**Walking humanoid robot for research**

**Who needs it and why**
- University and company labs that study walking, balance and handling need a complete human-shaped robot they can program on the day it arrives.
- It sits among people on an ordinary bench, stands up, and walks on level indoor floors.

**Volume and cost**
- 2,000 a year.
- Parts and assembly below €10,000 each.

**Body**
- 29 powered axes: seven in each arm, six in each leg, three in the waist.
- At most 1.5 m tall standing, and 450 mm wide with its arms hanging.
- At most 40 kg with battery. Two points for a hoist.
- Smooth silver look, with no cable outside that can snag.

**Work**
- Holds 3 kg in either hand at arm's length for a few seconds, with the trunk upright.
- Balances on one foot with its weight 100 mm ahead of the ankle.
- Joints give way when a person pushes against them.
- Simple hands come with it. Labs must be able to fit powered ones on an ISO 9409-1-25-4-M4 flange, with power and data there.
- Sees obstacles ahead and its own hands. Hears and speaks.

**Power and safety**
- 46.8 V nominal, and below 60 V at full charge.
- Two hours on a charge at 210 W average. The battery is changed without tools.
- A radio stop command takes the power from all drives.

**Open**
- Processes and suppliers are the designer's choice.

---

## What standing up and reaching ask of the joints

I size the joints at the 40 kg limit.

- **Rising from a bench.** Hip and knee axes lie 336 mm apart. With the thigh level and the whole weight at its far end, each leg's joint bears 40 × 9.81 × 0.336 / 2 = 66 N·m.
- **One foot.** 40 × 9.81 × 0.10 = 39 N·m at the ankle.
- **Arm out.** The middle of the hand is 453 mm from the shoulder roll axis. The load takes 3 × 9.81 × 0.453 = 13.3 N·m. The arm, estimated at 3 kg centred 0.22 m out, adds 6.5, which makes 20 N·m.
- **Wrist.** At worst, with the thumb up, the load lies 131 mm from the pitch axis: 3.9 N·m, and about 4.4 with the hand and its link.

## Twenty-nine axes from three drives

Separate designs for 29 axes would break the cost aim, so three sizes serve them all.

| Drive | Size, mm | Peak, N·m | Used at | Count |
|---|---|---|---|---|
| Large | 82 × 62 | 120 at 22.5:1, 88 at 14.3:1 | knee and hip roll; hip pitch, hip yaw and waist yaw | 9 |
| Medium | 55 × 52 | 25 at 16:1 | shoulder, elbow, wrist roll, ankles, waist tilt | 16 |
| Small | 45 × 39 | 5 at 25:1 | wrist pitch and yaw | 4 |

That is 32,000 medium drives a year. Each has a frameless motor, a two-stage planetary reducer, a crossed roller output bearing, two encoders and its own driver board. A thermal pad leads the board's heat into the housing.

## The choices that shape the body

| Question | Taken | Why the other loses |
|---|---|---|
| Reducer | Planetary, 25:1 at most | A strain-wave set at 100:1 reflects (100/22.5)² = 20 times the rotor's inertia, so the joint would resist a push. It also costs more |
| Ankle | Two medium drives in the shank, with rods | One medium drive on the axis gives 25 N·m, under the 39 needed. A large one puts 0.84 kg of motor, gears and bearings at the foot |
| Shoulder pitch drive | Inside the trunk | Outside, its 52 mm on each side makes 373 mm into 477, over the limit |
| Limb structure | Two die-cast halves | A closed tube would not leave its die or let the drive in. Milling from solid costs too much for 44 pieces a robot |

## Ankles and waist: two cranks, two axes

Both cranks turning together pitch the foot, and against each other they roll it. The balls on the foot lie 22 mm behind the pitch axis and 31 mm to each side of the roll axis. With 25 mm cranks the pair gives 2 × 25 × 22/25 = 44 N·m in pitch and 2 × 25 × 31/25 = 62 in roll, or about 60 because the rods lean a little. A drive's peak puts 25/0.025 = 1,000 N into its rod.

The waist tilts the same way, on 30 mm cranks. With the trunk upright a rod has a lever of 37.2 mm about the pitch axis and 28.5 about its crank: 2 × 25 × 37.2/28.5 = 65 N·m. Roll has 55. A load held out sideways needs about 24.

## Halves that grip a drive

Most links are split along a drive or hub, and screws close them. The halves have 1.5° of draft. Walls are mostly 2 to 3 mm, and up to 4.6 mm in the cheeks that carry a limb alone.

In the legs, cast seats are not enough. The hip pitch, hip yaw and waist yaw drives lie in bored saddles, with two 5 mm dowels at 41 mm radius. At 88 N·m each dowel carries 88/(2 × 0.041) = 1,070 N, or 55 MPa in shear. Arm drives carry at most 25 N·m, so their keys and vee grooves stay as cast. The wrist forks serve both sides, which saves dies.

## Current past the joints

Cables run through the hollow drives, or leave on the axis behind them. The leg cable is flat, 2.5 × 6.4 mm, in a bore of 8. The arm cable is 1.8 × 4.8 mm in a bore of 6. In the waist, six 2.5 mm cores lie round a data pair: 3 × 2.5 = 7.5 mm, also in 8. No plug passes these bores, so leads are threaded first and soldered afterwards.

Each leg has its own 15 A fuse, set by the 15 A contacts of its plugs. That is 15 × 46.8 = 700 W a leg, far less than its six motors could draw together, so the controller shares it out.

## Trunk and head

The battery fills the middle of the trunk and slides out to the left on latches. Its 13 cells reach 54.6 V charged. The computer sits behind it, with a heat sink and two blowers. Lidar and depth camera share one bracket behind the face window, and the camera looks 48° down at the hands. Four microphones and a speaker are bought in, as are battery, fans, bearings, ball links and sockets.

## Pieces, materials and processes

| Pieces | Material | Process and what it asks |
|---|---|---|
| Link, pelvis and trunk frame halves | A380 | Die-cast, painted; pads, holes and leg seats machined |
| Waist yoke, foot plate | A380 | Cast, painted; lug faces milled, pin holes reamed |
| Drive housings, shields, clamp rings | 6061-T6 | Turned; most holes and slots cut parallel to the axis |
| Output flanges, hubs, tool flange | 7075-T6 | Turned |
| Rotor shafts | 42CrMo4 | Turned; ground seats |
| Universal joint crosses | 7075-T6 | Sawn block, bored for bushes |
| Cranks | S355 | Flat profile, drilled and tapped |
| Rods | Stainless 304 | Round bar, threaded at both ends |
| Sensor bracket, heat sink | 6063-T6 | Sawn from an extruded profile |
| Shells, covers, caps | PC-ABS | Moulded with draft; silver ones painted, the head's on the outside only |
| Visor, face rim and window | PC | Moulded |
| Hands, elbow pads | EPDM | Moulded |
| Soles | Rubber sheet | Die-cut |

## Order of assembly and service

1. Build and close each drive on the bench.
2. Bolt a link's first half to the flange before it, or lay it on the hub. Lay in the next drive, plug its cable and close the link.
3. Close the pelvis round the waist and hip drives, and the trunk frame round the shoulder drives. Add the waist tilt drives and the chest shell to the trunk.
4. Fit the waist rods with their cranks to the yoke. Lower the trunk, pin it to the waist cross, and screw the cranks to their drives.
5. Fit electronics, back shell, head and battery. Add the legs, then the arms with their hands.

The knee and waist tilt drives enter through bores after their castings are closed. Peelable silicone holds the caps over the flange screws.

## Against the brief

- **Volume:** served by dies, three drive sizes and shared castings.
- **Cost:** not costed; parts and assembly have to be priced against €10,000 before release. Die casting, common drives and passive hands serve it.
- **29 axes:** met, 2 × 7 + 2 × 6 + 3.
- **Height and width:** met, 1,326 of 1,500 mm, and 373 of 450 mm over the elbow caps.
- **Mass:** met, 35 of 40 kg.
- **Hoist points:** two M6 eyes on the shoulders; strength to be tested.
- **Silver look, no outside cables:** the silver look is missed at the hands and the small pads, which are black rubber: may they stay dark? If not, a silver-grey rubber that wears well has to be found, which the model doesn't have. Pelvis, waist yoke, hips, feet, neck, elbow covers and the outside of the head are silver for the price of their paint, since left dark they would break the look from head to foot; inside, the head stays black against reflections in the face window. Cables run inside head, trunk and limbs. The waist is open at the sides, and the loom runs there between the yoke's lugs, so snagging at that place is to be tested. A close braided sleeve binds the loom on each side of the waist cross, so that nothing can hook a single core. The life of the twisting cables is to be tested.
- **Sitting and rising:** torque met, 66 N·m against 88 at the hip and 120 at the knee. Walking is to be tested.
- **3 kg at arm's length:** torque met, about 20 of 25 N·m at the shoulder and 4.4 of 5 at the wrist. Both exceed the rated 10 and 2.5, so only for seconds. The castings are to be tested. The passive hand cannot grip, so the load must lie across the palm. A strap round hand and load keeps it from sliding off onto someone. It isn't in the model yet. It is to come in the box, 10 mm wide and 1 mm thick, and is tied back to the cast fork behind the hand, since the rubber is only pulled on over a knob: it passes through the gap of about 2.4 mm between the fork and the wrist.
- **One-foot balance:** torque met, 44 against 39 N·m at the standing angle. The rated 17 N·m does not hold it for long.
- **Yielding joints:** to be tested.
- **Tool flange with power and data:** met, four M4 on a 25 mm circle, and a socket for RS-485 and 46.8 V at 4 A. The arm's 10 A fuse doesn't protect that socket, so it needs its own.
- **Seeing, hearing, speaking:** equipped; to be tested. The closed helmet limits the lidar to the front.
- **Programming on day one:** network and USB sockets sit behind the neck; the software is still to be shown.
- **Voltage:** met, 13 × 4.2 = 54.6 V charged, under 60.
- **Two hours:** not shown. 46.8 × 9 / 210 = 2.0 h drains a new pack fully, with no reserve for cut-off or ageing, so it must grow beyond 9 Ah.
- **Tool-free battery change:** met by two finger latches, with the left arm held out of the way.
- **Radio stop:** a switch cuts the drive supply, after the delay described below; to be tested. The only receiver is the computer's, which may hang: the timer must get one of its own.

There are no brakes, so a stopped robot goes limp and must be seated or hung first. An emergency leaves no time for that: the stop first makes it crouch, while a timer on the main board, independent of the controller, cuts the supply after a fixed delay. Until then the joints have power, and the crouch can trap a hand at hip or knee, so a limit for its force has to be worked out; the button on the battery cuts the supply at once. The delay, and how hard it still topples, are to be tested on the hoist.

These weak spots stay open. The leg plugs work at their full rating: unless they stay cool enough at 15 A, larger ones must go in. Near the corners of the waist's range the controller must keep the cranks off dead centre, and roll torque falls toward full roll, to an estimated 41 N·m; what the leaning trunk needs there is still to be calculated.

design.py (build123d, millimetres) builds the pieces and their assembly, and ends with product, the parts list, where each made piece names the folder of its shop programs. Its other words: bodies: what moves as one, the first standing still; joins: how the copies of a body hold; joints: a tree, each at 0 in the pose drawn; loops: pins that close a linkage; couples: gears, screws, belts and cables; cables: drawn only; order: each copy with the way it comes from, and how far; show: about six seconds of the product at work; yearly: how many are made in a year; spec: the ratings, loads, sizes and flows of such a product; drives: what moves each axis; tools: tool points with their payload; balances: it walks, flies, swims or balances. Part 1 of 5:

FILE: design.py
"""Each link is drawn in its own frame (X forward, Y left, Z up, origin on its joint) as it is on the robot's left side."""
import math
from bisect import bisect
from collections import defaultdict, namedtuple
from contextlib import contextmanager
from dataclasses import dataclass
from functools import cache
from itertools import accumulate

from build123d import *
from build123d.topology import SkipClean


X, Y, Z = Vector(1, 0, 0), Vector(0, 1, 0), Vector(0, 0, 1)
ON_FLOOR = (Align.CENTER, Align.CENTER, Align.MIN)

# ---------------------------------------------------------------- standard sizes
Thread = namedtuple("Thread", "pitch core clear head_d head_h key")  # ISO 4762 socket cap screws
METRIC = {2: Thread(0.4, 1.6, 2.4, 3.8, 2, 1.5), 2.5: Thread(0.45, 2.05, 2.9, 4.5, 2.5, 2), 3: Thread(0.5, 2.5, 3.4, 5.5, 3, 2.5),
          4: Thread(0.7, 3.3, 4.5, 7, 4, 3), 5: Thread(0.8, 4.2, 5.5, 8.5, 5, 4), 6: Thread(1, 5, 6.6, 10, 6, 5), 8: Thread(1.25, 6.8, 9, 13, 8, 6)}
# Screws in metal and the clamp rings go in with medium thread locker, dowels (m6 in reamed H7) with retaining compound
Ring = namedtuple("Ring", "bore d width")
LEAD = 0.4  # lead-in chamfer of seats and spigots
SLIP = 0.04  # play of a spigot, taken off the shaft
PRESS = 0.03  # interference on ground or reamed faces
SNUG = 0.01  # interference of ground journals and driving pins
SEAT = 0.02  # play of the thin bearing rings in their turned seats, which must not squeeze them; retaining compound fills it
PILOT = 0.06  # play of a bore that steadies a housing


# ---------------------------------------------------------------- drives: axis Z, output face on z = 0, body below
@dataclass(frozen=True)
class Drive:
    name: str
    d: float  # housing
    stator: Ring  # over the end windings
    rotor: Ring
    roller: Ring  # crossed roller output bearing
    ball: Ring  # rotor bearings
    ball_seat: float  # depth of the rear one in the housing
    tube: tuple  # cable tube: bore, outside
    gears: float  # length of the two planetary stages
    web: float  # of the shield between motor and gears
    recess: tuple  # room for the board: diameter, depth
    spigot: tuple  # diameter, height
    output: tuple  # flange screws: thread, count, pitch circle
    mount: tuple  # rear screws: thread, count, pitch circle
    dowel: float
    carrier_screw: tuple  # countersunk, through the flange into the carrier: thread, length
    keys: tuple  # round keys between ring gear and housing: length, count
    teeth: tuple  # first stage: module, sun, ring
    ledge_bore: float  # of the ledge that carries and cools the board
    track: float  # outside of the rotor's encoder ring
    board_screws: int
    leads: tuple  # of the windings: pitch circle, wire over its insulation, hole in the housing
    terminals: tuple  # along X: rows of bus terminals on the board, one for each cable that comes or goes

    roller_end = property(lambda s: -NOSE - s.roller.width)
    gear_end = property(lambda s: s.roller_end - s.gears)
    stator_top = property(lambda s: s.gear_end - s.web - AIR)
    floor = property(lambda s: s.stator_top - s.stator.width - AIR)
    back = property(lambda s: s.floor - s.ball_seat - BALL_LIP)
    ledge = property(lambda s: s.back - UNDER_BOARD)
    length = property(lambda s: s.recess[1] - s.back)
    middle = property(lambda s: s.stator_top - s.stator.width / 2)
    groove = property(lambda s: GROOVE_FROM_REAR - s.length)
    front_ball = property(lambda s: s.gear_end - BALL_LIP - s.ball.width)
    rear_ball = property(lambda s: s.back + BALL_LIP)
    board_screw = property(lambda s: s.recess[0] / 2 - 3.5)
    board_seat = property(lambda s: s.ledge - THERMAL_PAD)
    board_top = property(lambda s: s.board_seat - BOARD)
    gear_bore = property(lambda s: s.roller.d - 0.2)
    seal = property(lambda s: Ring(s.roller.bore + s.roller.width - 2, s.roller.bore + s.roller.width + 2, 2.5))


SET_BACK = 1  # housing behind the output face
NOSE = 4  # output face to the crossed roller bearing
AIR = 0.5  # between parts that turn past each other
END_TURNS = 2  # stator windings beyond the iron
BALL_LIP = 1
UNDER_BOARD, BOARD, THERMAL_PAD = 2, 1.2, 0.5
COVER_WALL, COVER_WELL = 1.2, (2.15, 2.05)
# The output's magnet is diametral, and gives the joint's angle. The rotor's has the motor's poles in a track at its rim, and gives the electrical angle;
# so fine a field dies away within 3 mm. Output sensor: 23 mT or more against 0.13 from the rotor. Rotor sensor: 35 to 60 mT against 9, which is calibrated out.
OUTPUT_MAGNET, ROTOR_MAGNET, MAGNET_GAP, POLE_PAIRS = 2, 0.8, 0.3, 14
RING_PITCH, RING_THREAD_END = 1, -NOSE - 0.8  # fine thread of the clamp ring; it runs on past the bearing's face
NIP = 0.2  # the flange ends this short, so that the carrier clamps the inner ring
END_PLAY = 0.15  # of the rotor
GROOVE_FROM_REAR, GROOVE_HALF, GROOVE_DEEP = 9.5, 2.4, 1  # locates a clamped arm drive
SEAT_DOWEL, SEAT_DOWEL_AT, SEAT_DOWEL_IN = (5, 12), -51.3, 7  # two radial dowels key a clamped leg drive: diameter and length, z, depth in the housing
REAR_DOWEL, REAR_DOWEL_IN = (3, 8), 4  # two in the rear rim of an ankle drive
BANDS, BAND_HALF, BAND_DEEP = (-17, -21.5, -26), 1, 0.4  # fine rings round the medium housing
NOTCH = (10, 6)  # cable entry and keyway in the rear rim: wide, deep
KEYWAY, KEYWAY_AT = (4, 3), 60  # in the small housing's rear rim, to each side of the notch, for a left or a right wrist: wide, deep; angle
KEY, KEY_INSET = 2, 0.15
THERMISTOR_AT, THERMISTOR_HOLE = 210, 3
TERMINAL_ROOM, TERMINAL_CORNER = 14, 3  # gap in the ledge, under the bus terminals
FAN_SOCKET, SENSOR_SOCKET = Vector(13.5, 7), Vector(13.5, -7)  # mouths of the large board's two small sockets
SHAFT_SEAL = 0.5
SUN_STEM = 4  # a sun that is smaller than its shaft is pressed into the shaft's bore
SPANNER_SLOT, SPANNER_SLOTS = (3, 1), 4  # across the clamp ring's face, for a face spanner: wide, deep; count
# Both stages share the ring. First stage, then second with its sun's pitch circle and bore: large 4.5 x 5 (17.5, 11) or x 3.18 (32, 11), medium 3.56 x 4.5 (13.1, 9), small 5 x 5 (9, 6)
LARGE = Drive("Large", 82, Ring(48, 74, 20), Ring(36, 47.2, 16), Ring(60, 76, 8), Ring(15, 21, 4), 4, (8, 10), 13, 2, (66, 9), (24, 2.5), (5, 6, 42), (4, 6, 74), 4, (4, 16),
              (10, 6), (0.5, 40, 140), 36, 30, 4, (58, 2.8, 4.2), (29.2, 24.4, 19.6))
MEDIUM = Drive("Medium", 55, Ring(32, 49, 18), Ring(24, 31.4, 14), Ring(40, 51, 5), Ring(12, 18, 4), 4, (6, 8), 9, 1.5, (42, 8.5), (14, 2), (3, 6, 25), (3, 4, 48), 3, (3, 12),
               (8, 3), (0.4, 45, 115), 31, 25, 2, (36, 1.8, 3), (18.2, 14.6))
SMALL = Drive("Small", 45, Ring(27, 39, 10), Ring(21, 26.4, 7), Ring(30, 41, 5), Ring(10, 15, 4), 3, (3.4, 5), 6, 1.5, (35, 7.5), (12, 1.5), (2.5, 4, 23), (2.5, 4, 40), 2, (3, 12),
              (5, 2), (0.3, 30, 120), 25, 20, 2, (30.6, 1.2, 2.2), (15.1, 12.3))
Hub = namedtuple("Hub", "drive d thick flats")  # vee-rimmed disc on an output flange, which a split link grips
LARGE_HUB, MEDIUM_HUB = Hub(LARGE, 66, 8, 54), Hub(MEDIUM, 44, 7, 41)
HUB_VEE, HUB_NECK = 2, 1.5
HUB_DOWEL, HUB_DOWEL_IN, HUB_CLOCK = (5, 14), 6.5, 120  # a large hub drives its link by a radial dowel in each flat; the flange's dowel lies this far round from them


def circle_of(count, pitch_circle, first=None):
    """Places on a bolt circle; the first lies half a step from +X unless given."""
    first = 180 / count if first is None else first
    return [Vector(pitch_circle / 2, 0).rotate(Axis.Z, first + 360 * k / count) for k in range(count)]


def output_holes(s):
    return circle_of(*s.output[1:])


def mount_holes(s):
    return circle_of(*s.mount[1:])


def pin_holes(s):
    """Reamed right through the flange: the carrier's pins enter from behind, and the first takes the dowel in front."""
    return circle_of(s.output[1] // 2, s.output[2], 0)


def carrier_holes(s):
    return circle_of(s.output[1] // 2, s.output[2])


def board_holes(s):
    return circle_of(s.board_screws, 2 * s.board_screw, 135)


def winding_holes(s):
    """Each lead of the motor comes straight back through a hole of its own, into its terminal on the board."""
    return circle_of(4, s.leads[0], 90)[:3]


def thermistor_hole(s):
    return circle_of(1, s.leads[0], THERMISTOR_AT)[0]


def lead_holes(s):
    return [*((p, s.leads[2]) for p in winding_holes(s)), (thermistor_hole(s), THERMISTOR_HOLE)]


def rear_dowel_holes(s):
    return circle_of(2, s.mount[2], 90) if s is MEDIUM else []


def keyways(s):
    return [Rot(0, 0, k * KEYWAY_AT) for k in (1, -1) if s is SMALL]


def terminal_room(s):
    """From and to along X."""
    return s.ledge_bore / 2 - 5, min(s.recess[0] / 2 - 0.7, s.terminals[0] + 2.4)


def key_holes(s):
    """Half in the housing and half in the ring gear, along it; the output bearing shuts the keys in. 70 MPa at most on their flanks."""
    return circle_of(s.keys[1], s.gear_bore - 2 * KEY_INSET)


def key_floor(s):
    return s.roller_end - s.keys[0] - 0.2


def turned(profile):
    """The body of revolution about Z of a closed list of (radius, z)."""
    with BuildPart() as part:
        with BuildSketch(Plane.XZ):
            Polygon(*profile, align=None)
        revolve(axis=Axis.Z)
    return part.part


def sleeve(bore, d, low, high):
    return turned([(bore / 2, low), (d / 2, low), (d / 2, high), (bore / 2, high)])


def groove_line(s):
    r = s.d / 2
    return [] if s is LARGE else [(r, s.groove + GROOVE_HALF), (r - GROOVE_DEEP, s.groove + 0.6), (r - GROOVE_DEEP, s.groove - 0.6), (r, s.groove - GROOVE_HALF)]


def housing_lines(s):
    """Outside, rear bore and front bore. Shield, ring gear and output bearing stand on one shoulder, and the clamp ring presses them onto it."""
    r, seat, gears, bore, ball, recess = s.d / 2, (s.roller.d + SEAT) / 2, s.gear_bore / 2, s.stator.d / 2, (s.ball.d + SEAT) / 2, s.recess[0] / 2
    hub, step, shoulder, thread = s.rear_ball + s.ball_seat, s.floor + AIR + END_TURNS, s.gear_end - s.web, (s.roller.d + RING_PITCH) / 2
    bands = [p for z in BANDS if s is MEDIUM for p in ((r, z + BAND_HALF), (r - BAND_DEEP, z), (r, z - BAND_HALF))]
    return ([(r - LEAD, -SET_BACK), (r, -SET_BACK - LEAD), *bands, *groove_line(s), (r, LEAD - s.length), (r - LEAD, -s.length)],
            [(recess, -s.length), (recess, s.ledge), (s.ledge_bore / 2, s.ledge), (s.ledge_bore / 2, s.back)],
            [(ball - 1, s.back), (ball - 1, s.rear_ball), (ball, s.rear_ball), (ball, hub - LEAD), (ball + LEAD, hub), (bore - 1, s.floor), (bore - 1, step), (bore, step),
             (bore, shoulder), (gears, shoulder), (gears, s.roller_end - 0.6), (seat, s.roller_end - 0.2), (seat, RING_THREAD_END), (thread, RING_THREAD_END), (thread, -SET_BACK)])


def mount_depth(s):
    return 2 * s.mount[0] + 1


def key_bores(s):
    return [Bore(p - Z * SET_BACK, -Z, KEY, -SET_BACK - key_floor(s), reamed=True) for p in key_holes(s)]


def dowel_bores(s):
    radial = [Bore(X * k * s.d / 2 + Z * SEAT_DOWEL_AT, X * -k, SEAT_DOWEL[0], SEAT_DOWEL_IN, reamed=True) for k in (1, -1) if s is LARGE]
    return radial + [Bore(p - Z * s.length, Z, REAR_DOWEL[0], REAR_DOWEL_IN + 0.5, reamed=True) for p in rear_dowel_holes(s)]


def housing(s):
    holes = [bore_solid(b) for b in key_bores(s) + dowel_bores(s)]
    with BuildPart() as part:
        add(turned([p for line in housing_lines(s) for p in line]))
        rear = Plane.XY.offset(-s.length)
        with BuildSketch(rear):
            with Locations(*mount_holes(s)):
                Circle(s.mount[0] / 2)
        extrude(amount=mount_depth(s), mode=Mode.SUBTRACT)
        with BuildSketch(rear):
            with Locations(*mount_holes(s)):
                Circle(METRIC[s.mount[0]].core / 2)
        extrude(amount=mount_depth(s) + 1.2, mode=Mode.SUBTRACT)
        with BuildSketch(rear):
            Rectangle(s.d, NOTCH[0], align=(Align.MIN, Align.CENTER))
        extrude(amount=NOTCH[1], mode=Mode.SUBTRACT)
        for turn in keyways(s):
            with BuildSketch(rear):
                with Locations(turn):
                    Rectangle(s.d, KEYWAY[0], align=(Align.MIN, Align.CENTER))
            extrude(amount=KEYWAY[1], mode=Mode.SUBTRACT)
        with BuildSketch(Plane.XY.offset(s.ledge)):
            with Locations(*board_holes(s)):
                Circle(1)
            for p, d in lead_holes(s):
                with Locations(p):
                    Circle(d / 2)
        extrude(amount=s.floor - s.ledge, mode=Mode.SUBTRACT)
        x0, x1 = terminal_room(s)
        with BuildSketch(Plane.XY.offset(s.ledge)):
            with Locations(((x0 + x1) / 2, 0)):
                RectangleRounded(x1 - x0, TERMINAL_ROOM, TERMINAL_CORNER)
        extrude(amount=UNDER_BOARD, mode=Mode.SUBTRACT)
        add(holes, mode=Mode.SUBTRACT)
    return part.part


def clamp_ring_profile(s):
    r, bore = (s.roller.d + RING_PITCH) / 2, s.seal.d / 2
    return [(bore, -SET_BACK), (r, -SET_BACK), (r, -NOSE), (bore, -NOSE)]


def clamp_ring(s):
    with BuildPart() as part:
        add(turned(clamp_ring_profile(s)))
        with BuildSketch(Plane.XY.offset(-SET_BACK)):
            with PolarLocations(s.roller.d / 2, SPANNER_SLOTS, 180 / SPANNER_SLOTS):
                Rectangle(2 * s.roller.width, SPANNER_SLOT[0])
        extrude(amount=-SPANNER_SLOT[1], mode=Mode.SUBTRACT)
    return part.part


def flange_profile(s):
    seat, lip, spigot, bore = (s.roller.bore - SEAT) / 2, s.seal.bore / 2, (s.spigot[0] - SLIP) / 2, s.tube[1] / 2 + 0.05
    end = s.roller_end + NIP
    return [(bore + LEAD, s.spigot[1]), (spigot - LEAD, s.spigot[1]), (spigot, s.spigot[1] - LEAD), (spigot, 0), (lip - LEAD, 0), (lip, -LEAD), (lip, -NOSE),
            (seat, -NOSE), (seat, end + LEAD), (seat - LEAD, end), (bore + LEAD, end), (bore, end + LEAD), (bore, s.spigot[1] - LEAD)]


def flange(s):
    with BuildPart() as part:
        add(turned(flange_profile(s)))
        with Locations(*output_holes(s)):
            Hole(s.output[0] / 2)
        with Locations(*pin_holes(s)):
            Hole(s.dowel / 2)
        with Locations(*carrier_holes(s)):
            CounterSinkHole(METRIC[s.carrier_screw[0]].clear / 2, 1.12 * s.carrier_screw[0], counter_sink_angle=90)
    return part.part


def tube_end(s):
    return s.board_top - MAGNET_GAP - OUTPUT_MAGNET


def cable_tube(s):
    """A plastic liner: the twisting cable touches no metal in the drive."""
    return sleeve(*s.tube, tube_end(s), s.spigot[1])


def shield_profile(s):
    r, ball, top = (s.gear_bore - SLIP) / 2, (s.ball.d + SEAT) / 2, s.gear_end
    return [(ball - 1, top), (r, top), (r, top - s.web + LEAD), (r - 0.15, top - s.web), (ball + 2, top - s.web), (ball + 2, s.front_ball),
            (ball + LEAD, s.front_ball), (ball, s.front_ball + LEAD), (ball, top - BALL_LIP + END_PLAY), (ball - 1, top - BALL_LIP + END_PLAY)]


def sun_top(s):
    return s.gear_end + s.gears / 2


def sun_tips(s):
    return s.teeth[0] * (s.teeth[1] + 2)


def ring_tips(s):
    return s.teeth[0] * (s.teeth[2] - 2)


def stemmed(s):
    return sun_tips(s) < s.ball.bore


def shaft_bore(s):
    return s.tube[1] + 2 * AIR + 1.5 * stemmed(s)


def shaft_profile(s):
    bore, r, rim, end = shaft_bore(s) / 2, (s.ball.bore + SNUG) / 2, (s.rotor.bore - SLIP) / 2, s.back - MAGNET_GAP - ROTOR_MAGNET
    top = s.gear_end + AIR if stemmed(s) else sun_top(s)
    low, high = s.rear_ball + s.ball.width, s.front_ball
    return [(bore, top), (r - 0.3, top), (r, top - 0.3), (r, high), (r + 0.8, high), (r + 0.8, high - AIR), (rim - 0.3, high - AIR), (rim, high - AIR - 0.3),
            (rim, low + AIR), (r + 0.8, low + AIR), (r + 0.8, low), (r, low), (r, end + 0.3), (r - 0.3, end), (bore, end)]


def vee_line(h):
    """A large hub has one flank, which draws its square shoulder against the link."""
    r, shoulder = h.d / 2, [(h.d / 2 - HUB_VEE, h.thick - HUB_VEE)] * (h is LARGE_HUB)
    return [(r - HUB_VEE, h.thick), *shoulder, (r, h.thick - HUB_VEE), (r, HUB_NECK + HUB_VEE), (r - HUB_VEE, HUB_NECK)]


def hub_profile(h):
    pilot = h.drive.spigot[0] / 2
    return [(pilot, h.thick), *vee_line(h), (h.d / 2 - HUB_VEE, 0), (pilot + LEAD, 0), (pilot, LEAD)]


def hub_grip(h):
    return h.thick - METRIC[h.drive.output[0]].head_h


def hub_clock(h):
    return HUB_CLOCK * (h is LARGE_HUB)


def hub_dowel_hole(h):
    return pin_holes(h.drive)[0].rotate(Axis.Z, hub_clock(h))


def hub_bores(h):
    return [Bore(Vector(k * h.flats / 2, 0, h.thick / 2), X * -k, HUB_DOWEL[0], HUB_DOWEL_IN, reamed=True) for k in (1, -1) if h is LARGE_HUB]


def hub(h):
    s, thread, holes = h.drive, METRIC[h.drive.output[0]], [bore_solid(b) for b in hub_bores(h)]
    with BuildPart() as part:
        add(turned(hub_profile(h)))
        Box(h.flats, 2 * h.d, 4 * h.thick, mode=Mode.INTERSECT)
        with Locations(*[p + Z * h.thick for p in output_holes(s)]):
            CounterBoreHole(thread.clear / 2, (thread.head_d + 0.5) / 2, thread.head_h)
        with Locations(hub_dowel_hole(h)):
            Hole(s.dowel / 2 + 0.05)
        for hole in holes:
            add(hole, mode=Mode.SUBTRACT)
    return part.part


def drive_cover(s):
    """Lid over the board, on sunk screws; the bus leads leave by its open side."""
    top, low = 0.2 - s.length, s.board_top
    with BuildPart() as part:
        with BuildSketch(Plane.XY.offset(top)):
            Circle(s.recess[0] / 2 - 0.2)
            Circle(s.tube[1] / 2 + 4, mode=Mode.SUBTRACT)
            Rectangle(s.d, NOTCH[0] + 2, align=(Align.MIN, Align.CENTER), mode=Mode.SUBTRACT)
        extrude(amount=COVER_WALL)
        with Locations(*[p + Z * top for p in board_holes(s)]):
            Cone(3.2, 3.05, low - top, align=ON_FLOOR)
            Cone(*COVER_WELL, low - top - COVER_WALL, align=ON_FLOOR, mode=Mode.SUBTRACT)
            Hole(METRIC[2].clear / 2)
    return part.part


def on_board(p):
    """The board lies face down."""
    return Vector(p.X, -p.Y)


def drive_board(s):
    with BuildPart() as part:
        with BuildSketch():
            Circle(s.recess[0] / 2 - 0.3)
            Circle(s.tube[1] / 2 + AIR, mode=Mode.SUBTRACT)
            with Locations(*map(on_board, board_holes(s))):
                Circle(1.1, mode=Mode.SUBTRACT)
        extrude(amount=BOARD)
    return part.part


def pad_holes(s):
    return [*((p, METRIC[2].clear) for p in board_holes(s)), *((p, d - 0.6) for p, d in lead_holes(s))]


def thermal_pad(s):
    """Filled silicone between board and ledge: it insulates the copper, and leads the transistors' heat into the housing."""
    with BuildPart() as part:
        with BuildSketch():
            Circle(s.recess[0] / 2 - 0.1)
            Circle(s.ledge_bore / 2, mode=Mode.SUBTRACT)
            Rectangle(s.d, TERMINAL_ROOM - 1, align=(Align.MIN, Align.CENTER), mode=Mode.SUBTRACT)
            for p, d in pad_holes(s):
                with Locations(p):
                    Circle(d / 2, mode=Mode.SUBTRACT)
        extrude(amount=THERMAL_PAD)
    return part.part


def output_seal(s):
    """Pressed into the clamp ring; its lip runs on the flange."""
    bore, r, top = s.seal.bore / 2, (s.seal.d + SLIP) / 2, -SET_BACK
    low = top - s.seal.width
    return turned([(bore + 0.6, top), (r, top), (r, low), (r - 0.7, low), (r - 0.7, top - 0.8), (bore + 0.9, top - 0.8), (bore + 0.4, low + 0.3), (bore, low + 0.3), (bore, low + 0.9)])


def shaft_seal(s):
    """Tight on the cable tube, and runs on the end of the rotor: no grease gets down the hollow shaft to the board."""
    return sleeve(s.tube[1] - SLIP, s.tube[1] + 3, sun_top(s), sun_top(s) + SHAFT_SEAL)


def stator(s):
    bore, r, top, low = s.stator.bore / 2, (s.stator.d - SLIP) / 2, s.stator_top, s.stator_top - s.stator.width
    return turned([(bore, top - END_TURNS), (bore + 1, top), (r - 2.5, top), (r - 1.5, top - END_TURNS), (r, top - END_TURNS),
                   (r, low + END_TURNS), (r - 1.5, low + END_TURNS), (r - 2.5, low), (bore + 1, low), (bore, low + END_TURNS)])


def rotor(s):
    return sleeve(s.rotor.bore, s.rotor.d, s.middle - s.rotor.width / 2, s.middle + s.rotor.width / 2)


def race(ring, outer):
    """One ring of a bearing, with its half of the room of the rolling elements."""
    mean = (ring.bore + ring.d) / 2
    return sleeve(mean + 0.06, ring.d, 0, ring.width) if outer else sleeve(ring.bore, mean, 0, ring.width)


def ring_gear(s):
    """A slip fit; keys take the torque. Its lip backs the outer ring of the output bearing."""
    r, tips = (s.gear_bore - SLIP) / 2, ring_tips(s) / 2
    with BuildPart() as part:
        add(turned([(tips, s.gear_end), (r - 0.2, s.gear_end), (r, s.gear_end + LEAD), (r, s.roller_end), (r - 1.8, s.roller_end), (r - 1.8, s.roller_end - AIR), (tips, s.roller_end - AIR)]))
        with Locations(*[p + Z * s.gear_end for p in key_holes(s)]):
            Cylinder((KEY + SEAT) / 2, s.gears, align=ON_FLOOR, mode=Mode.SUBTRACT)
    return part.part


def carrier_thread(s):
    return s.carrier_screw[1] + s.roller_end + 1.5


def carrier(s):
    """Planets and carriers of both stages. Its pins drive the flange; screws draw the two together on the output bearing."""
    bore, sun, r, low, top = s.tube[1] / 2 + AIR, sun_tips(s) / 2 + 0.2, ring_tips(s) / 2 - 0.6, s.gear_end + AIR, s.roller_end
    with BuildPart() as part:
        add(turned([(bore, top), (r, top), (r, low), (sun, low), (sun, sun_top(s) + AIR), (bore, sun_top(s) + AIR)]))
        with Locations(*[p + Z * top for p in pin_holes(s)]):
            Cylinder((s.dowel + SNUG) / 2, s.roller.width - 1.3, align=ON_FLOOR)
        with Locations(*[p + Z * top for p in carrier_holes(s)]):
            Hole(s.carrier_screw[0] / 2, carrier_thread(s))
    return part.part


def sun(s):
    low, top, r = s.gear_end + AIR, sun_top(s), sun_tips(s) / 2
    if not stemmed(s):
        return sleeve(s.ball.bore - PRESS, 2 * r, low, top)
    bore, stem = s.tube[1] / 2 + AIR, (shaft_bore(s) + PRESS) / 2
    return turned([(bore, top), (r, top), (r, low), (stem, low), (stem, low - SUN_STEM + LEAD), (stem - 0.15, low - SUN_STEM), (bore, low - SUN_STEM)])


def rotor_magnet(s):
    return sleeve(s.ball.bore + SLIP, s.track, s.back - MAGNET_GAP - ROTOR_MAGNET, s.back - MAGNET_GAP)


def output_magnet(s):
    return sleeve(s.tube[1] + 0.1, s.tube[1] + 3, tube_end(s), tube_end(s) + OUTPUT_MAGNET)


def screw(m, length):
    thread = METRIC[m]
    with BuildPart() as part:
        Cylinder(thread.head_d / 2, thread.head_h, align=ON_FLOOR)
        with Locations((0, 0, -length)):
            Cylinder(m / 2, length, align=ON_FLOOR)
        with BuildSketch(Plane.XY.offset(thread.head_h)):
            RegularPolygon(thread.key / 2, 6, major_radius=False)
        extrude(amount=-0.6 * m, mode=Mode.SUBTRACT)
    return part.part


def pin(d, length):
    return turned([(0, 0), (d / 2 - 0.2, 0), (d / 2, 0.5), (d / 2, length - 0.5), (d / 2 - 0.2, length), (0, length)])


# ---------------------------------------------------------------- sculpted half shells
DRAFT = 1.5
SLOPE = math.tan(math.radians(DRAFT))
TALL = 95  # reaches through any shell
SEAM = 0.1  # each half stops this short of the middle, so that the screws squeeze what lies between them
# A row is (place along, from, to across, depth from the parting, fullness). Depth and fullness may be pairs: (minus side, plus side).
# Fullness 2 is an ellipse, 5 nearly square. An end is "shut", "open" or the length over which it is rounded off.
Form = namedtuple("Form", "along across rows start end crease", defaults=("shut", "shut", None))
Bore = namedtuple("Bore", "at along d depth tap tap_depth sink reamed", defaults=(0, 0, 0, False))
Fixing = namedtuple("Fixing", "piece at up")


def on_side(value, side):
    return value[side > 0] if isinstance(value, tuple) else value


def gaps(rows):
    return [math.hypot(b[0] - a[0], max(abs(v - u) for u, v in zip(a[1:4], b[1:4]))) for a, b in zip(rows, rows[1:])]


def between(rows, keys, key):
    k = min(max(bisect(keys, key), 1), len(rows) - 1)
    t = min(max((key - keys[k - 1]) / (keys[k] - keys[k - 1]), 0), 1)
    return [u + (v - u) * t for u, v in zip(rows[k - 1], rows[k])]


def rounded(row, length):
    """Rows that close a form beyond this row."""
    s, a0, a1, depth, n = row
    middle, half = (a0 + a1) / 2, (a1 - a0) / 2
    turns = [math.radians(a) for a in (8, 16, 25, 35, 45, 55, 64, 72, 78, 83)]
    return [(s + length * math.sin(t), middle - half * math.cos(t), middle + half * math.cos(t), depth * (1 - math.sin(t) ** n) ** (1 / n), n) for t in turns]


@cache
def faired(form, side):
    """Close rows on curves that pass through the given ones and never overshoot them."""
    rows = [tuple(on_side(v, side) for v in row) for row in form.rows]
    if not isinstance(form.start, str):
        rows = rounded(rows[0], -form.start)[::-1] + rows
    if not isinstance(form.end, str):
        rows = rows + rounded(rows[-1], form.end)
    steps = gaps(rows)
    rates = [[(v - u) / h for u, v in zip(a, b)] for a, b, h in zip(rows, rows[1:], steps)]
    slopes = [rates[0], *([2 * p * q / (p + q) if p * q > 0 else 0 for p, q in zip(a, b)] for a, b in zip(rates, rates[1:])), rates[-1]]
    out = []
    for k, h in enumerate(steps):
        leave, arrive = (rates[k] if rows[i][0] == form.crease else slopes[i] for i in (k, k + 1))
        for t in (i / math.ceil(2 * h) for i in range(math.ceil(2 * h))):
            out.append([(1 + 2 * t) * (1 - t) ** 2 * a + t * (1 - t) ** 2 * h * p + t * t * (3 - 2 * t) * b + t * t * (t - 1) * h * q
                        for a, b, p, q in zip(rows[k], rows[k + 1], leave, arrive)])
    return out + [list(rows[-1])]


def inset(form, side, wall):
    """The faired rows, moved in by wall (out, if it is negative)."""
    rows = faired(form, side)
    if not wall:
        return rows
    places, (least, most) = [r[0] for r in rows], ((min, max) if wall > 0 else (max, min))
    ball = [(wall * math.sin(t), wall * math.cos(t)) for t in (math.radians(a) for a in range(-80, 81, 8))]
    first, last = (s + way * (-1 if how == "open" else wall) for s, way, how in ((places[0], 1, form.start), (places[-1], -1, form.end)))
    out = []
    for s in [first, *(s for s in places if first + 0.01 < s < last - 0.01), last]:
        near = [(between(rows, places, s + ds), dn) for ds, dn in ball]
        out.append([s, most(r[1] + dn for r, dn in near), least(r[2] - dn for r, dn in near), least(r[3] - dn for r, dn in near), between(rows, places, s)[4]])
    return [r for r in out if r[2] - r[1] > 5 and r[3] > 3]


def lofted(form, pull, side, wall=0.0, parting=0.0, seam=SEAM):
    """One side of a form as a smooth solid. Its sides and square ends lean in by the draft."""
    rows = inset(form, side, wall)
    run, up, places = [0, *accumulate(gaps(rows))], pull * side, [r[0] for r in rows]
    middle, half = (places[0] + places[-1]) / 2, (places[-1] - places[0]) / 2

    def section(s, a0, a1, depth, n):
        full, centre, wide = min((0.5 ** (1 / n) - 0.5) / 0.375, 0.995), (a0 + a1) / 2, (a1 - a0) / 2
        top = wide - min(SLOPE * depth, 0.3 * wide)
        knee = wide + (top - wide) * full
        net = [(wide, seam), (knee, full * depth), (full * top, depth), (-full * top, depth), (-knee, full * depth), (-wide, seam)]
        poles = [form.along * (s - SLOPE * h * (s - middle) / half) + form.across * (centre + a) + up * h + pull * parting for a, h in net]
        return Wire([Edge.make_bspline(poles, [0, 0, 0, 0, 0.5, 0.5, 1, 1, 1, 1], 3), Edge.make_line(poles[-1], poles[0])])

    breaks = [0, *([between([[v] for v in run], places, form.crease)[0]] if form.crease else []), run[-1]]
    pieces = []
    for a, b in zip(breaks, breaks[1:]):
        count = min(max(round((b - a) / 7), 6), 36)
        pieces.append(Solid.make_loft([section(*between(rows, run, a + (b - a) * k / count)) for k in range(count + 1)]).faces())
    return Solid(Shell([*(face for crown, base, *_ in pieces for face in (crown, Face(base.outer_wire()))), pieces[0][2], pieces[-1][3]]))


def united(solids):
    with SkipClean():
        return solids[0].fuse(*solids[1:]) if len(solids) > 1 else solids[0]


def less(solid, tools):
    with SkipClean():
        return solid.cut(*tools) if tools else solid


def cone(at, up, d, height, slope):
    """Diameter d at its foot; it widens with a positive slope."""
    return Solid.make_cone(d / 2, d / 2 + slope * height, height, Plane(at, z_dir=up))


def tapered(points, up, height, taper, corner=0):
    """A prism on a flat outline, which narrows by taper degrees."""
    face = Face(Wire.make_polygon(points))
    if face.normal_at().dot(up) < 0:
        face = Face(Wire.make_polygon(points[::-1]))
    if corner:
        face = face.fillet_2d(corner, face.vertices())
    prism = Solid.extrude(face, up * height)
    sides = [f for f in prism.faces() if abs(f.normal_at().dot(up)) < 0.5]
    return prism.draft(sides, Plane(points[0], z_dir=up), taper)


def seated(at, axis, notch):
    """The place of a drive or hub: the middle of the output face, the way that it looks, and the way of the notch or flats."""
    return Location(Plane(Vector(at), x_dir=Vector(notch).normalized(), z_dir=axis))


def point_of(place, point):
    return (place * Pos(Vector(point))).position


def way_of(place, way):
    return point_of(place, way) - place.position


DRILL_POINT = 0.3  # of the diameter


def bore_solid(b):
    r, wide = b.d / 2, (b.tap or b.d) / 2
    mouth = [(b.sink / 2, -0.5), (b.sink / 2, 0), (wide, b.sink / 2 - wide)] if b.sink else [(wide, -0.5)]
    threaded = [(wide, b.tap_depth), (r, b.tap_depth)] if b.tap else []
    return turned([(0, -0.5), *mouth, *threaded, (r, b.depth), (0, b.depth + DRILL_POINT * b.d)]).moved(Location(Plane(b.at, z_dir=b.along)))


def tapped(at, along, m, depth):
    return Bore(at, along, METRIC[m].core, depth + 3 * METRIC[m].pitch, m, depth)


SCREW_LENGTHS = (4, 5, 6, 8, 10, 12, 16, 20, 25, 30)
TAPPING = (2.9, 9.5, 2.3)  # screw for plastics: diameter, length, pilot
STOUTEST = 8.5  # of posts that are cast solid
FACING = 0.4  # stock on faces that are milled
SEAT_STOCK = 0.3  # on the legs' saddles and grooves; what is left as cast there stands this far clear
SADDLE_END, GROOVE_CORNER, GROOVE_FLAT = -58, 8.5, 29
SPLIT_DOWEL = (4, 8)  # locates one half on the other
CRADLE_WALL = 4
FAN, FAN_HOLES, FAN_SLOT = (30, 7), 24, (2.8, 6)  # side and thickness, pitch of the holes; width and pitch of the slots before it


def stock_length(most):
    return max(n for n in SCREW_LENGTHS if n <= most + 1e-6)


class Half:
    """The features of one half of a split link or cover, which leaves its die along side * pull."""

    def __init__(self, pull, side, wall, parting=0.0):
        self.pull, self.side, self.up, self.wall, self.parting = pull, side, pull * side, wall, parting
        self.skins, self.rooms, self.tubs = [], [], []  # outer bodies, and the hollows of limbs and barrels
        self.ribs, self.posts = [], []  # left standing in the hollow
        self.cuts, self.pockets = [], []  # taken out from the parting side, and from outside
        self.bores, self.pilots, self.faces = [], [], []  # machined
        self.saddles, self.grooves, self.pin_seats = [], [], []  # machined along their own axes
        self.fixings, self.lugs, self.open = defaultdict(list), [], False

    def at(self, point, height=0.0):
        point = Vector(point)
        return point + self.pull * (self.parting - point.dot(self.pull)) + self.up * height

    def height(self, point):
        return (Vector(point).dot(self.pull) - self.parting) * self.side

    def limb(self, form):
        self.open = self.open or "open" in (form.start, form.end)
        self.skins.append(lofted(form, self.pull, self.side, 0, self.parting))
        self.rooms.append(lofted(form, self.pull, self.side, self.wall, self.parting, 0))

    def drum(self, point, r, depth, edge, foot=SEAM):
        body = cone(self.at(point, foot), self.up, 2 * (r + SLOPE * depth * 2 / 3), depth - foot, -SLOPE * 2 / 3)
        rim = max(body.edges().filter_by(GeomType.CIRCLE), key=lambda e: self.height(e.arc_center))
        return body.fillet(edge, [rim]) if edge else body

    def barrel(self, s, place, depth, edge=1.0, steady=0):
        """Round a drive that lies along the pull: shut behind it, open round its output."""
        r, front = s.d / 2 + 0.4, self.height(place.position)
        if way_of(place, Z).dot(self.up) > 0:
            self.skins.append(self.drum(place.position, r + self.wall, front - SET_BACK - 0.2, 0.6))
            self.cuts.append(self.drum(place.position, r, front - steady, 0, 0))
            if steady:
                self.steady(s, place.position, front - steady, steady)
        else:
            self.skins.append(self.drum(place.position, r + self.wall, depth, edge))
            domed = edge > self.wall
            if not domed:
                self.well(place.position, 0.45 * s.d, depth - 2 * self.wall)  # the cable leaves on the axis
            self.tubs.append(self.drum(place.position, r, depth - self.wall if domed else front + s.length, edge - self.wall if domed else 0.5, 0))

    def lug(self, point, d, depth):
        self.skins.append(self.drum(point, d / 2, depth, 1))
        self.lugs.append(self.at(point))

    def cored_lug(self, point):
        """For an M3 screw; the drill opens the cast lead."""
        self.lug(point, *CLAMP_LUG)
        if self.side > 0:
            self.cuts.append(cone(self.at(point), self.up, 2, 5.5, -SLOPE))

    def post(self, point, d, height=0.0, slope=SLOPE * 2 / 3):
        self.posts.append(cone(self.at(point, height), self.up, d, TALL - height, slope))

    def well(self, point, d, height):
        self.pockets.append(cone(self.at(point, height), self.up, d, TALL - height, SLOPE * 2 / 3))

    def rib(self, place, z0, z1, half, draft=1.0):
        axis = way_of(place, Z)
        across = axis.cross(self.up) * half
        self.ribs.append(tapered([self.at(place.position + axis * z + across * k, -1) for z, k in ((z0, -1), (z1, -1), (z1, 1), (z0, 1))], self.up, TALL, -draft))

    def fill(self, points, height, corner=0):
        """Leaves the hollow solid inside an outline, from height up to the wall."""
        self.ribs.append(tapered([self.at(p, height) for p in points], self.up, TALL - height, -1, corner))

    def web(self, a, b, thick, height=-1.0):
        across = self.up.cross(self.at(b) - self.at(a)).normalized() * thick / 2
        self.fill([a - across, b - across, b + across, a + across], height)

    def steady(self, s, point, height, depth):
        """A bored ring round the front of a drive that is screwed on by its rear."""
        self.cuts.append(cone(self.at(point, height - 0.5), self.up, s.d - 2 * FACING, depth + 1, -SLOPE))
        self.pilots.append((self.at(point, height), s.d + PILOT, depth + 0.5))

    def trough(self, place, line):
        """A half-round seat: a line of (radius, z) swept about the axis of place."""
        axis = way_of(place, Z)
        across = self.up.cross(axis)
        ends = [(0, line[0][1] + 0.04 * line[0][0]), *line, (0, line[-1][1] - 0.04 * line[-1][0])]
        return Solid.revolve(Face(Wire.make_polygon([place.position + across * r + axis * z for r, z in ends])), 180, Axis(place.position, axis))

    def drive_seat(self, s, place, ribs):
        """Saddles that grip a drive lying in the parting, a bead in its groove, and a key in its notch. A key in a keyway runs on into the wall behind the drive."""
        for z0, z1, half in ribs:
            self.rib(place, z0, z1, half)
        seat = self.trough(place, [(s.d / 2, 2), *groove_line(s), (s.d / 2, -s.length - AIR)])
        for slot, width, z0, z1 in ((place, NOTCH[0], 0.3, 3), *((place * turn, KEYWAY[0], -1.5, KEYWAY[1] - 0.3) for turn in keyways(s))):
            if way_of(slot, X).dot(self.up) > 0.9:
                wide = width / 2 - 0.1
                corners = [(s.d / 2 - 3, y, z - s.length) for y, z in oblong(-wide, wide, z0, z1)]
                key = tapered([point_of(slot, c) for c in corners], self.up, 30, -1)
                self.posts.append(key)
                seat = seat.cut(key)
        self.cuts.append(seat)

    def dowel_hole(self, point, height, d, depth, post=True):
        if post:
            self.post(point, min(2 * d, STOUTEST), height)
        self.bores.append(Bore(self.at(point, height), self.up, d + SEAT, depth, reamed=True))

    def dowels(self, points):
        """Reamed in the set-up that bores the seats; tight in one half."""
        d, length = SPLIT_DOWEL
        for p in points:
            self.post(p, 2 * d)
            self.bores.append(Bore(self.at(p), self.up, d + SEAT * (self.side < 0), length / 2 + 0.5, reamed=True))
            self.fixings["dowels"].append(Fixing(f"Dowel {d}x{length}", self.at(p, length / 2), -self.up))

    def leg_drive_seat(self, place, ribs, depth=5.5):
        """Bored saddles that grip a large drive lying in the parting. A dowel in each half takes its torque and thrust."""
        r, end, at = LARGE.d / 2, -LARGE.length - AIR, point_of(place, Z * SEAT_DOWEL_AT)
        for z0, z1, half in ribs:
            self.rib(place, z0, z1, half)
        self.post(at, STOUTEST, r - 2)
        self.dowel_hole(at, r, SEAT_DOWEL[0], depth, post=False)
        self.cuts.append(self.trough(place, [(r - SEAT_STOCK, 2), (r - SEAT_STOCK, end)]))
        self.saddles.append(place)

    def leg_hub_seat(self, place, depth=6.7):
        """A groove in a bulkhead, cast short and then milled. A dowel in each half takes the torque."""
        h, more = LARGE_HUB, SEAT_STOCK
        r, neck, floor = h.d / 2 - more, h.d / 2 - HUB_VEE + more, h.flats / 2 + more
        flank, shoulder = HUB_NECK + 2 * more, h.thick - HUB_VEE - more
        self.rib(place, 0, h.thick + 0.8, 55)
        seat = self.trough(place, [(neck, h.thick + 3), (neck, shoulder), (r, shoulder - 2 * more), (r, flank + r - neck), (neck, flank), (neck, -3)])
        self.cuts.append(seat.split(Plane(self.at(place.position, floor), z_dir=self.up), Keep.BOTTOM))
        self.grooves.append(place)
        self.dowel_hole(point_of(place, Z * h.thick / 2), floor, HUB_DOWEL[0], depth + 1, post=False)

    def pin_seat(self, place, d, half):
        """Cast short, and finished with a ball cutter."""
        self.cuts.append(self.trough(place, [(d / 2 - SEAT_STOCK, half), (d / 2 - SEAT_STOCK, -half)]))
        self.pin_seats.append((place, d, half))

    def hub_seat(self, h, place, half, start=0.0, bulkhead=True):
        """A vee groove with a flat: in a bulkhead, or with one flank in the end wall and the other in a thin rib."""
        if bulkhead:
            self.rib(place, start, h.thick + 0.8, half)
        else:
            self.rib(place, h.thick - 3.2, h.thick - 1, half, 0.6)
        neck = h.d / 2 - HUB_VEE
        seat = self.trough(place, [(neck, h.thick + 3), *vee_line(h), (neck, start - 3)])
        self.cuts.append(seat.split(Plane(self.at(place.position, h.flats / 2), z_dir=self.up), Keep.BOTTOM))

    def clear(self, points, height=TALL, corner=0, root=0):
        """Takes out all within an outline, up to height; root is the radius where the walls that are left meet the cheek."""
        cut = tapered([self.at(p) for p in points], self.up, height, DRAFT, corner)
        self.cuts.append(cut.fillet(root, max(cut.faces(), key=lambda f: self.height(f.center())).edges()) if root else cut)

    def window(self, points, height, corner=0):
        self.pockets.append(tapered([self.at(p, height) for p in points], self.up, TALL - height, -2 * DRAFT, corner))

    def head_room(self, point, d, height):
        """The well of a screw's head. Close to the rim it opens to the side, so that no feather edge is left."""
        here = self.at(point)
        rims = [edge.positions([k / 120 for k in range(121)]) for skin in self.skins[:1] for edge in skin.edges() if abs(self.height(edge @ 0.5) - SEAM) < 1e-3]
        out = min((p - here for rim in rims for p in rim), key=lambda v: v.length)
        if out.length > d / 2 + 2.8 or any((here - at).length < 1 for at in self.lugs):
            self.post(point, d + 3.3, height - 4 if height > 12 else 0)
            if height > 12:
                self.post(point, STOUTEST)
            return self.well(point, d, height)
        out, side = out.normalized(), self.up.cross(out.normalized())
        for group, r, level in ((self.posts, d / 2 + 1.65, -0.5), (self.pockets, d / 2, height)):
            group.append(tapered([self.at(here + out * a + side * b, level) for a, b in oblong(-r, 16, -r, r)], self.up, TALL - level, -1, r - 0.4))

    def screws(self, m, head_side, grip, points, name="clamp", boss=STOUTEST):
        """Screws across the parting: sunk heads in one half, tapped bosses in the other."""
        thread, length = METRIC[m], stock_length(grip + 2.4 * m)
        for p in points:
            if self.side == head_side:
                self.head_room(p, thread.head_d + 0.7, grip)
                self.bores.append(Bore(self.at(p), self.up, thread.clear, grip + 0.5))
                self.fixings[name].append(Fixing(f"Screw M{m}x{length}", self.at(p, grip), self.up))
            else:
                self.post(p, min(2 * m + 1.5, boss))
                self.bores.append(tapped(self.at(p), self.up, m, length - grip + 1.2))

    def through_screws(self, m, head_side, grip, points, name):
        """Screws across the parting where both halves are solid and of one depth."""
        for p in points:
            if self.side == head_side:
                self.bores.append(Bore(self.at(p), self.up, METRIC[m].clear, grip + 0.5))
                self.fixings[name].append(Fixing(f"Screw M{m}x{stock_length(grip + 2.4 * m)}", self.at(p, grip), self.up))
            else:
                self.bores.append(tapped(self.at(p), self.up, m, grip + 1.5))

    def tapping_boss(self, point, height, depth=8):
        self.post(point, 2 * TAPPING[0], height, 0.01)
        self.cuts.append(cone(self.at(point, height), self.up, TAPPING[2] + 0.1, depth, -0.012))

    def tapping_screws(self, head_side, grip, points):
        for p in points:
            if self.side == head_side:
                self.sunk_hole(p, 0, grip, "Tapping screw")
            else:
                self.tapping_boss(p, 0)

    def sunk_hole(self, point, height, grip, piece, name="clamp"):
        """A moulded well for a 3 mm screw, whose floor stands at height + grip."""
        if height:
            self.post(point, 9.6, height)
            self.well(point, 6.4, height + grip)
        else:
            self.head_room(point, 6.4, grip)
        self.cuts.append(cone(self.at(point, height), self.up, METRIC[3].clear + 0.1, grip + 0.5, -0.02))
        self.fixings[name].append(Fixing(piece, self.at(point, height + grip), self.up))

    def rear_mount(self, s, place, grip, sunk=False, holes=None, name="mount"):
        """Screws into the rear rim of a drive: countersunk in an end wall, or sunk in posts."""
        m = s.mount[0]
        thread, length = METRIC[m], stock_length(grip + 2 * m - 0.2)
        for k, hole in enumerate(mount_holes(s)):
            p = point_of(place, hole - Z * s.length)
            if way_of(place, Z).dot(self.up) > 0 or holes and k not in holes:
                continue
            if sunk:
                self.post(p, thread.head_d + 4, self.height(p))
                self.well(p, thread.head_d + 0.7, self.height(p) + grip)
                self.bores.append(Bore(p + self.up * grip, -self.up, thread.clear, grip + 0.5))
            else:
                self.bores.append(Bore(p + self.up * grip, -self.up, thread.clear, grip + 0.5, sink=2.24 * m))
            self.fixings[name].append(Fixing(f"{'Screw' if sunk else 'Countersunk screw'} M{m}x{length}", p + self.up * grip, self.up))

    def flange_pad(self, s, place, grip, cap=0):
        """A faced pad on an output flange, with pilot, dowel hole and screws; these lie under a cap, or each in its own well."""
        if way_of(place, Z).dot(self.up) < 0:
            return
        m, level = s.output[0], self.height(place.position)
        thread, d = METRIC[m], cap + 4.5 if cap else s.output[2] + METRIC[m].head_d + 4
        self.post(place.position, d, level - 1)
        self.faces.append((place.position, d))
        self.pilots.append((place.position, s.spigot[0], grip + 0.5 if cap else s.spigot[1] + 0.5))
        self.bores.append(Bore(point_of(place, pin_holes(s)[0]), self.up, s.dowel + 0.1, grip + 0.5 if cap else s.dowel))
        if cap:
            self.well(place.position, cap, level + grip)
        for p in (point_of(place, hole) for hole in output_holes(s)):
            if not cap:
                self.well(p, thread.head_d + 0.6, level + grip)
            self.bores.append(Bore(p, self.up, thread.clear, grip + 0.5))
            self.fixings["flange"].append(Fixing(f"Screw M{m}x{stock_length(grip + 2.4 * m)}", p + self.up * grip, self.up))

    def cradle(self, s, point, height, depth, start, end):
        """An open ring that stands on the wall, bored to the drive's housing; its ends are angles from X toward Z."""
        r, rise = s.d / 2 - FACING, TALL / 3
        lean, out = rise * SLOPE * 2 / 3, X.rotate(Axis.Y, -start)
        section = [self.at(point, height + z) + out * a for a, z in ((r, 0), (r + CRADLE_WALL, 0), (r + CRADLE_WALL + lean, rise), (r - lean, rise))]
        ring = Solid.revolve(Face(Wire.make_polygon(section)), 360, Axis(point, Y)).rotate(Axis(point, Y), 10)
        mouth = [point, *(point + X.rotate(Axis.Y, -a) * 3 * s.d for a in (end, (start + end) / 2 + 180, start))]
        self.ribs.append(less(ring, [tapered([self.at(p, height - 1) for p in mouth], self.up, rise + 2, DRAFT)]))
        self.fill([point + p for p in xz(*oblong(r + 1, s.d, -13, 13))], height + 1)  # ties it to the front wall
        self.pilots.append((self.at(point, height), s.d + PILOT, depth))

    def fan_seat(self, place, holes, tapping=False):
        """Slots in the wall, and a duct from there to a fan on two screws."""
        level, (wide, pitch) = self.height(place.position), FAN_SLOT
        self.post(place.position, FAN[0] + 1.5, level)
        self.ribs.append(less(self.posts.pop(), [cone(self.at(place.position, level - 1), self.up, FAN[0] - 2, TALL, -SLOPE * 2 / 3)]))
        for k, half in ((-1.5, 6), (-0.5, 11), (0.5, 11), (1.5, 6)):
            self.window([point_of(place, p) for p in oblong(-half, half, k * pitch - wide / 2, k * pitch + wide / 2)], level + 1)
        for p in (point_of(place, fan_holes()[k]) for k in holes):
            if tapping:
                self.tapping_boss(p, level, 7)
            else:
                self.post(p, 7, level)
                self.bores.append(tapped(p, self.up, 3, 6))
            self.fixings["fan"].append(Fixing("Long tapping screw" if tapping else "Screw M3x12", p - self.up * FAN[1], -self.up))

    def seam(self, form, points, deep=0.5):
        """A shallow groove in the skin, inside an outline."""
        under = lofted(form, self.pull, self.side, deep, self.parting, 0)
        self.pockets.append(less(tapered([self.at(p, SEAM / 2) for p in points], self.up, TALL, -0.1), [under]))

    def hollow(self):
        if not self.tubs:
            return less(united(self.rooms), self.ribs + self.posts)
        return less(united([less(united(self.rooms), self.ribs), *self.tubs]), self.posts)


def fan_holes():
    return xy(*oblong(*(k * FAN_HOLES / 2 for k in (-1, 1, -1, 1))))

@cache
def hub_groove():
    """What is milled out for a large hub: a slot for its rim, and a bevel for its flank."""
    h = LARGE_HUB
    with BuildPart() as part:
        with BuildSketch(Plane.XY.offset(HUB_NECK + HUB_VEE + SEAT_STOCK)) as rim:
            Circle(h.d / 2 + SEAT_STOCK)
            Rectangle(2 * GROOVE_FLAT, 2 * h.d, mode=Mode.INTERSECT)
            fillet(rim.vertices(), GROOVE_CORNER)
        extrude(amount=h.thick - HUB_NECK - 2 * HUB_VEE - SEAT_STOCK)
        extrude(rim.sketch, amount=-2 * HUB_VEE, taper=45)
    return part.part


@cache
def built(half):
    skin, hollow = united(half.skins), half.hollow()
    holes = [bore_solid(b) for b in half.bores] + [Solid.make_cylinder(d / 2, depth + 1, Plane(at - half.up, z_dir=half.up)) for at, d, depth in half.pilots]
    seats = [*(Solid.make_cylinder(LARGE.d / 2, 2 - SADDLE_END).moved(place * Pos(Z * SADDLE_END)) for place in half.saddles), *(hub_groove().moved(place) for place in half.grooves),
             *(Solid.make_cylinder(d / 2, 2 * reach).moved(place * Pos(Z * -reach)) for place, d, reach in half.pin_seats)]
    with BuildPart() as part, SkipClean():
        add(skin, clean=False)
        for tools in filter(None, ([hollow], half.cuts, seats, half.pockets + holes)):
            add(tools, clean=False, mode=Mode.SUBTRACT)
    return part.part


def other_hand(left):
    with BuildPart() as part:
        add(left.mirror(Plane.XZ), clean=False)
    return part.part


Panel = namedtuple("Panel", "outer inner outline holes widens", defaults=(False,))  # what lies between two skins, inside an outline


def panel(p):
    with BuildPart() as part:
        add(p.outline, clean=False)
        add(p.outer, clean=False, mode=Mode.INTERSECT)
        for tool in (p.inner, *p.holes):
            add(tool, clean=False, mode=Mode.SUBTRACT)
    return part.part


def xz(*points):
    return [Vector(x, 0, z) for x, z in points]


def yz(*points):
    return [Vector(0, y, z) for y, z in points]


def xy(*points):
    return [Vector(x, y, 0) for x, y in points]


def both(*points):
    """Points (y, z) and their twins across the middle."""
    return yz(*points, *((-y, z) for y, z in points[::-1] if y))


def oblong(a0, a1, b0, b1):
    return (a0, b0), (a1, b0), (a1, b1), (a0, b1)


# ---------------------------------------------------------------- arm
ARM_WALL, CHEEK_WALL = 2.2, 3.3
SHOULDER_AT, SHOULDER_RISE = Vector(0, 100, 248), 16
SHOULDER_ROLL_AT = Vector(0, 38, -14)
SHOULDER_YAW_AT = Vector(0, 6, -103)
ELBOW_AT = Vector(16, 0, -81)
WRIST_ROLL_AT = Vector(100, 0, -10)
WRIST_PITCH_AT = Vector(38, 0, 0)
WRIST_YAW_AT = Vector(46, 0, 0)
HAND_FACE = 42
SHOULDER_FACE, ELBOW_FACE, WRIST_ROLL_FACE, WRIST_FACE = 28, 27, -8, 21  # output faces, from the joints' origins
END_WALL, CHEEK_GAP, CHEEK = 2.8, 0.8, 3.5
ARM_CAP, ARM_CHEEK, BOND_LINE = 34, 4.5, 0.1

SHOULDER_ROLL_DRIVE = seated(SHOULDER_ROLL_AT + X * SHOULDER_FACE, X, (0, -3, 2))
SHOULDER_YAW_DRIVE = seated(SHOULDER_YAW_AT, -Z, X)
ELBOW_DRIVE = seated(ELBOW_AT + Y * ELBOW_FACE, Y, (-1, 0, 1))
WRIST_ROLL_DRIVE = seated(WRIST_ROLL_AT + X * WRIST_ROLL_FACE, X, Y)
WRIST_PITCH_DRIVE = seated(Y * WRIST_FACE, Y, X)
WRIST_YAW_DRIVE = seated(WRIST_YAW_AT + Z * WRIST_FACE, Z, -Y.rotate(Axis.Z, -KEYWAY_AT))
SHOULDER_HUB, UPPER_ARM_HUB, WRIST_HUB = seated((0, 0, 0), Y, X), seated((0, 0, 0), -Z, Y), seated(X * WRIST_ROLL_FACE, X, Y)
SHOULDER_PAD, FOREARM_PAD = seated(X * SHOULDER_FACE, X, Z), seated(Y * ELBOW_FACE, Y, X)
WRIST_FORK_PAD, HAND_FORK_PAD = seated(WRIST_PITCH_AT + Y * WRIST_FACE, Y, X), seated(Z * WRIST_FACE, Z, X)

SHOULDER_FORM = Form(Y, Z, ((0, -31, 32, 25.5, 2.3), (10, -32, 32, 25.5, 2.9), (22, -34, 28.5, 25.5, 4.6), (36, -32, 22.5, 25.5, 5), (48, -30, 15.5, 25.5, 5)))
SHOULDER_FORK_FORM = Form(Z, Y, ((-67, -24.5, 36.5, 30.5, 2), (-52, -24.8, 36.8, (32, 35.5), (2.1, 2.9)), (-32, -21, 37.5, (39, 41.5), (2.8, 3.7)), (-17, -27.5, 37, 43.5, 3.5), (0, -31.5, 35, 44, 3.7)), end=33.5)
UPPER_ARM_FORM = Form(Z, X, ((-84, -11, 16, 24.5, 4.5), (-66, -18, 9, 24.5, 4.5), (-50, -23.5, 7, 25, 4.5), (-35, -27.5, 7.5, 26, 4.2), (-22, -29.5, 14, 28, 3.6),
                             (-10, -30.5, 26, 30, 2.8), (0, -30.7, 30.7, 30.7, 2.3), (16, -30.7, 30.7, 30.7, 2.1), (32, -30.7, 30.7, 30.7, 2)), end="open")
FOREARM_FORM = Form(X, Z, ((0, -30.5, 30, 38.5, 5), (18, -35.5, 24, (38, 38.5), (4.4, 5)), (36, -40, 21, (34, 37.5), (2.9, 4)), (50, -40.7, 20.7, (31.3, 32.5), (2.1, 2.3)), (60, -40.5, 20.5, 30.5, 2)), start=30)
WRIST_FORK_FORM = Form(X, Z, ((-8, -27, 27, 27, 2), (0, -27, 27, 27.3, 2.3), (12, -25, 25, 27.5, 3.6), (24, -21.5, 21.5, 27.5, 5), (38, -20.5, 20.5, 27.5, 5)), end=20.5)
WRIST_DRUM_FORM = Form(Z, X, ((-21, 20.7, 71.3, 25.3, 2.05), (19.8, 20.7, 71.3, 25.3, 2.05)))
WRIST_BRIDGE_FORM = Form(X, Z, ((4, -23, 23, 18.6, 5), (16, -22.5, 22.5, 18.8, 5), (27, -19.8, 18.8, 20, 5), (42, -19, 18, 23.5, 5)))
HAND_FORK_FORM = Form(X, Y, ((0, -20.5, 20.5, (28, 27.5), 5), (26, -22, 22, (28, 27.5), 5), (HAND_FACE, -21, 21, 27, 4.5)), start=20.5)
ARMPIT_LUG, CLAMP_LUG = Vector(0, -26.5, -59), (11, 10)  # lug: diameter, depth
FOREARM_SPLIT = 40.5
SHOULDER_TAB, WRIST_OVAL = (-1.5, 13.5, -70.7, -62), (10, 54.5, -16.5, 16.5)
BARREL_SCREW, BARREL_SCREW_X, BARREL_SCREW_WAY = 3, 11, Z.rotate(Axis.X, -45)  # two M3 set screws on top of the shoulder steady the roll drive: length, place
CHEEK_RIB = 4  # ribs tie each flange pad to the ring round the next drive
FOREARM_RIBS = (((-4, 18), (50, 7)), ((12, 7), (50, -1)), ((14, -3), (50, -10)), ((10, -12), (50, -19)), ((-4, -18), (50, -28)))
SHOULDER_RIBS = (((-13, -8), (-11, -55)), ((-4, -14), (-2, -55)), ((4, -14), (7, -55)), ((12, -10), (16, -53)), ((17, 2), (26, -50)))
HAND_COLLAR, HAND_COLLAR_AT = Hub(None, 20, 7, 17), seated(X * (HAND_FACE - 1), -X, Z)
# Tool flange ISO 9409-1-25-4-M4, with a socket for a powered hand; it lies under the cuff
TOOL_FLANGE, TOOL_PILOT, TOOL_FACE, TOOL_SOCKET = Ring(16, 31.5, 7), 4, -8.5, 8
TOOL_SCREWS, TOOL_DOWEL, TOOL_DOWEL_IN = circle_of(4, 25), X * 12.5, 4.5
TOOL_BORES = (*(tapped(p + Z * TOOL_FACE, Z, 4, TOOL_FLANGE.width + 1.4) for p in TOOL_SCREWS), Bore(TOOL_DOWEL + Z * TOOL_FACE, Z, 4, TOOL_DOWEL_IN, reamed=True))


@cache
def shoulder(side):
    h = Half(X, side, ARM_WALL)
    h.limb(SHOULDER_FORM)
    h.barrel(MEDIUM, SHOULDER_ROLL_DRIVE, MEDIUM.length - SHOULDER_FACE + END_WALL)
    h.hub_seat(MEDIUM_HUB, SHOULDER_HUB, 40)
    h.rear_mount(MEDIUM, SHOULDER_ROLL_DRIVE, END_WALL)
    h.screws(3, -1, 5, yz((11, 27.2), (6, -27.2)))
    top = SHOULDER_ROLL_AT + X * side * BARREL_SCREW_X + BARREL_SCREW_WAY * (MEDIUM.d / 2 + BARREL_SCREW)
    h.bores.append(tapped(top, -BARREL_SCREW_WAY, 3, BARREL_SCREW + 1))
    h.fixings["set"].append(Fixing("Short set screw", top, BARREL_SCREW_WAY))
    return h


@cache
def shoulder_fork(side):
    h = Half(X, side, 4.6 if side > 0 else ARM_WALL)  # the front cheek carries the whole arm
    h.limb(SHOULDER_FORK_FORM)
    h.cored_lug(ARMPIT_LUG)
    if side > 0:  # a tab bridges the gap to the upper arm
        h.skins.append(tapered([h.at(p, SEAM) for p in yz(*oblong(*SHOULDER_TAB))], h.up, 30, 1))
    h.drive_seat(MEDIUM, SHOULDER_YAW_DRIVE, [(-46, -30, 40)])
    h.clear(yz((45, 40), (45, -12), (30, -17), (27, -32), (-30, -50.5), (-40, -51.5), (-40, 40)), SHOULDER_FACE, root=6 * (side > 0))
    h.flange_pad(MEDIUM, SHOULDER_PAD, ARM_CHEEK, ARM_CAP)
    for rib in SHOULDER_RIBS * (side > 0):
        h.web(*yz(*rib), CHEEK_RIB, SHOULDER_FACE + SEAM)
    h.screws(3, -1, 6, [ARMPIT_LUG, Vector(0, 31.5, -44)])
    return h


@cache
def upper_arm(side):
    h = Half(Y, side, ARM_WALL)
    h.limb(UPPER_ARM_FORM)
    h.barrel(MEDIUM, ELBOW_DRIVE, MEDIUM.length - ELBOW_FACE + END_WALL)
    h.hub_seat(MEDIUM_HUB, UPPER_ARM_HUB, 40, 0.4)
    h.rear_mount(MEDIUM, ELBOW_DRIVE, END_WALL)
    h.screws(3, -1, 5, xz((-25.3, -16), (9.5, -20), (-19.5, -48)))
    return h


def forearm(side, parting=0.0):
    h = Half(Y, side, 4 if side > 0 else ARM_WALL, parting)  # the outer cheek carries the forearm
    gap = ELBOW_FACE if side > 0 else MEDIUM.length - ELBOW_FACE + END_WALL + CHEEK_GAP + parting
    h.limb(FOREARM_FORM)
    h.clear(xz((-40, 45), (28.5, 45), (30, 6), (15, -27), (15, -50), (-40, -50)), gap, root=3 * (side > 0))
    return h
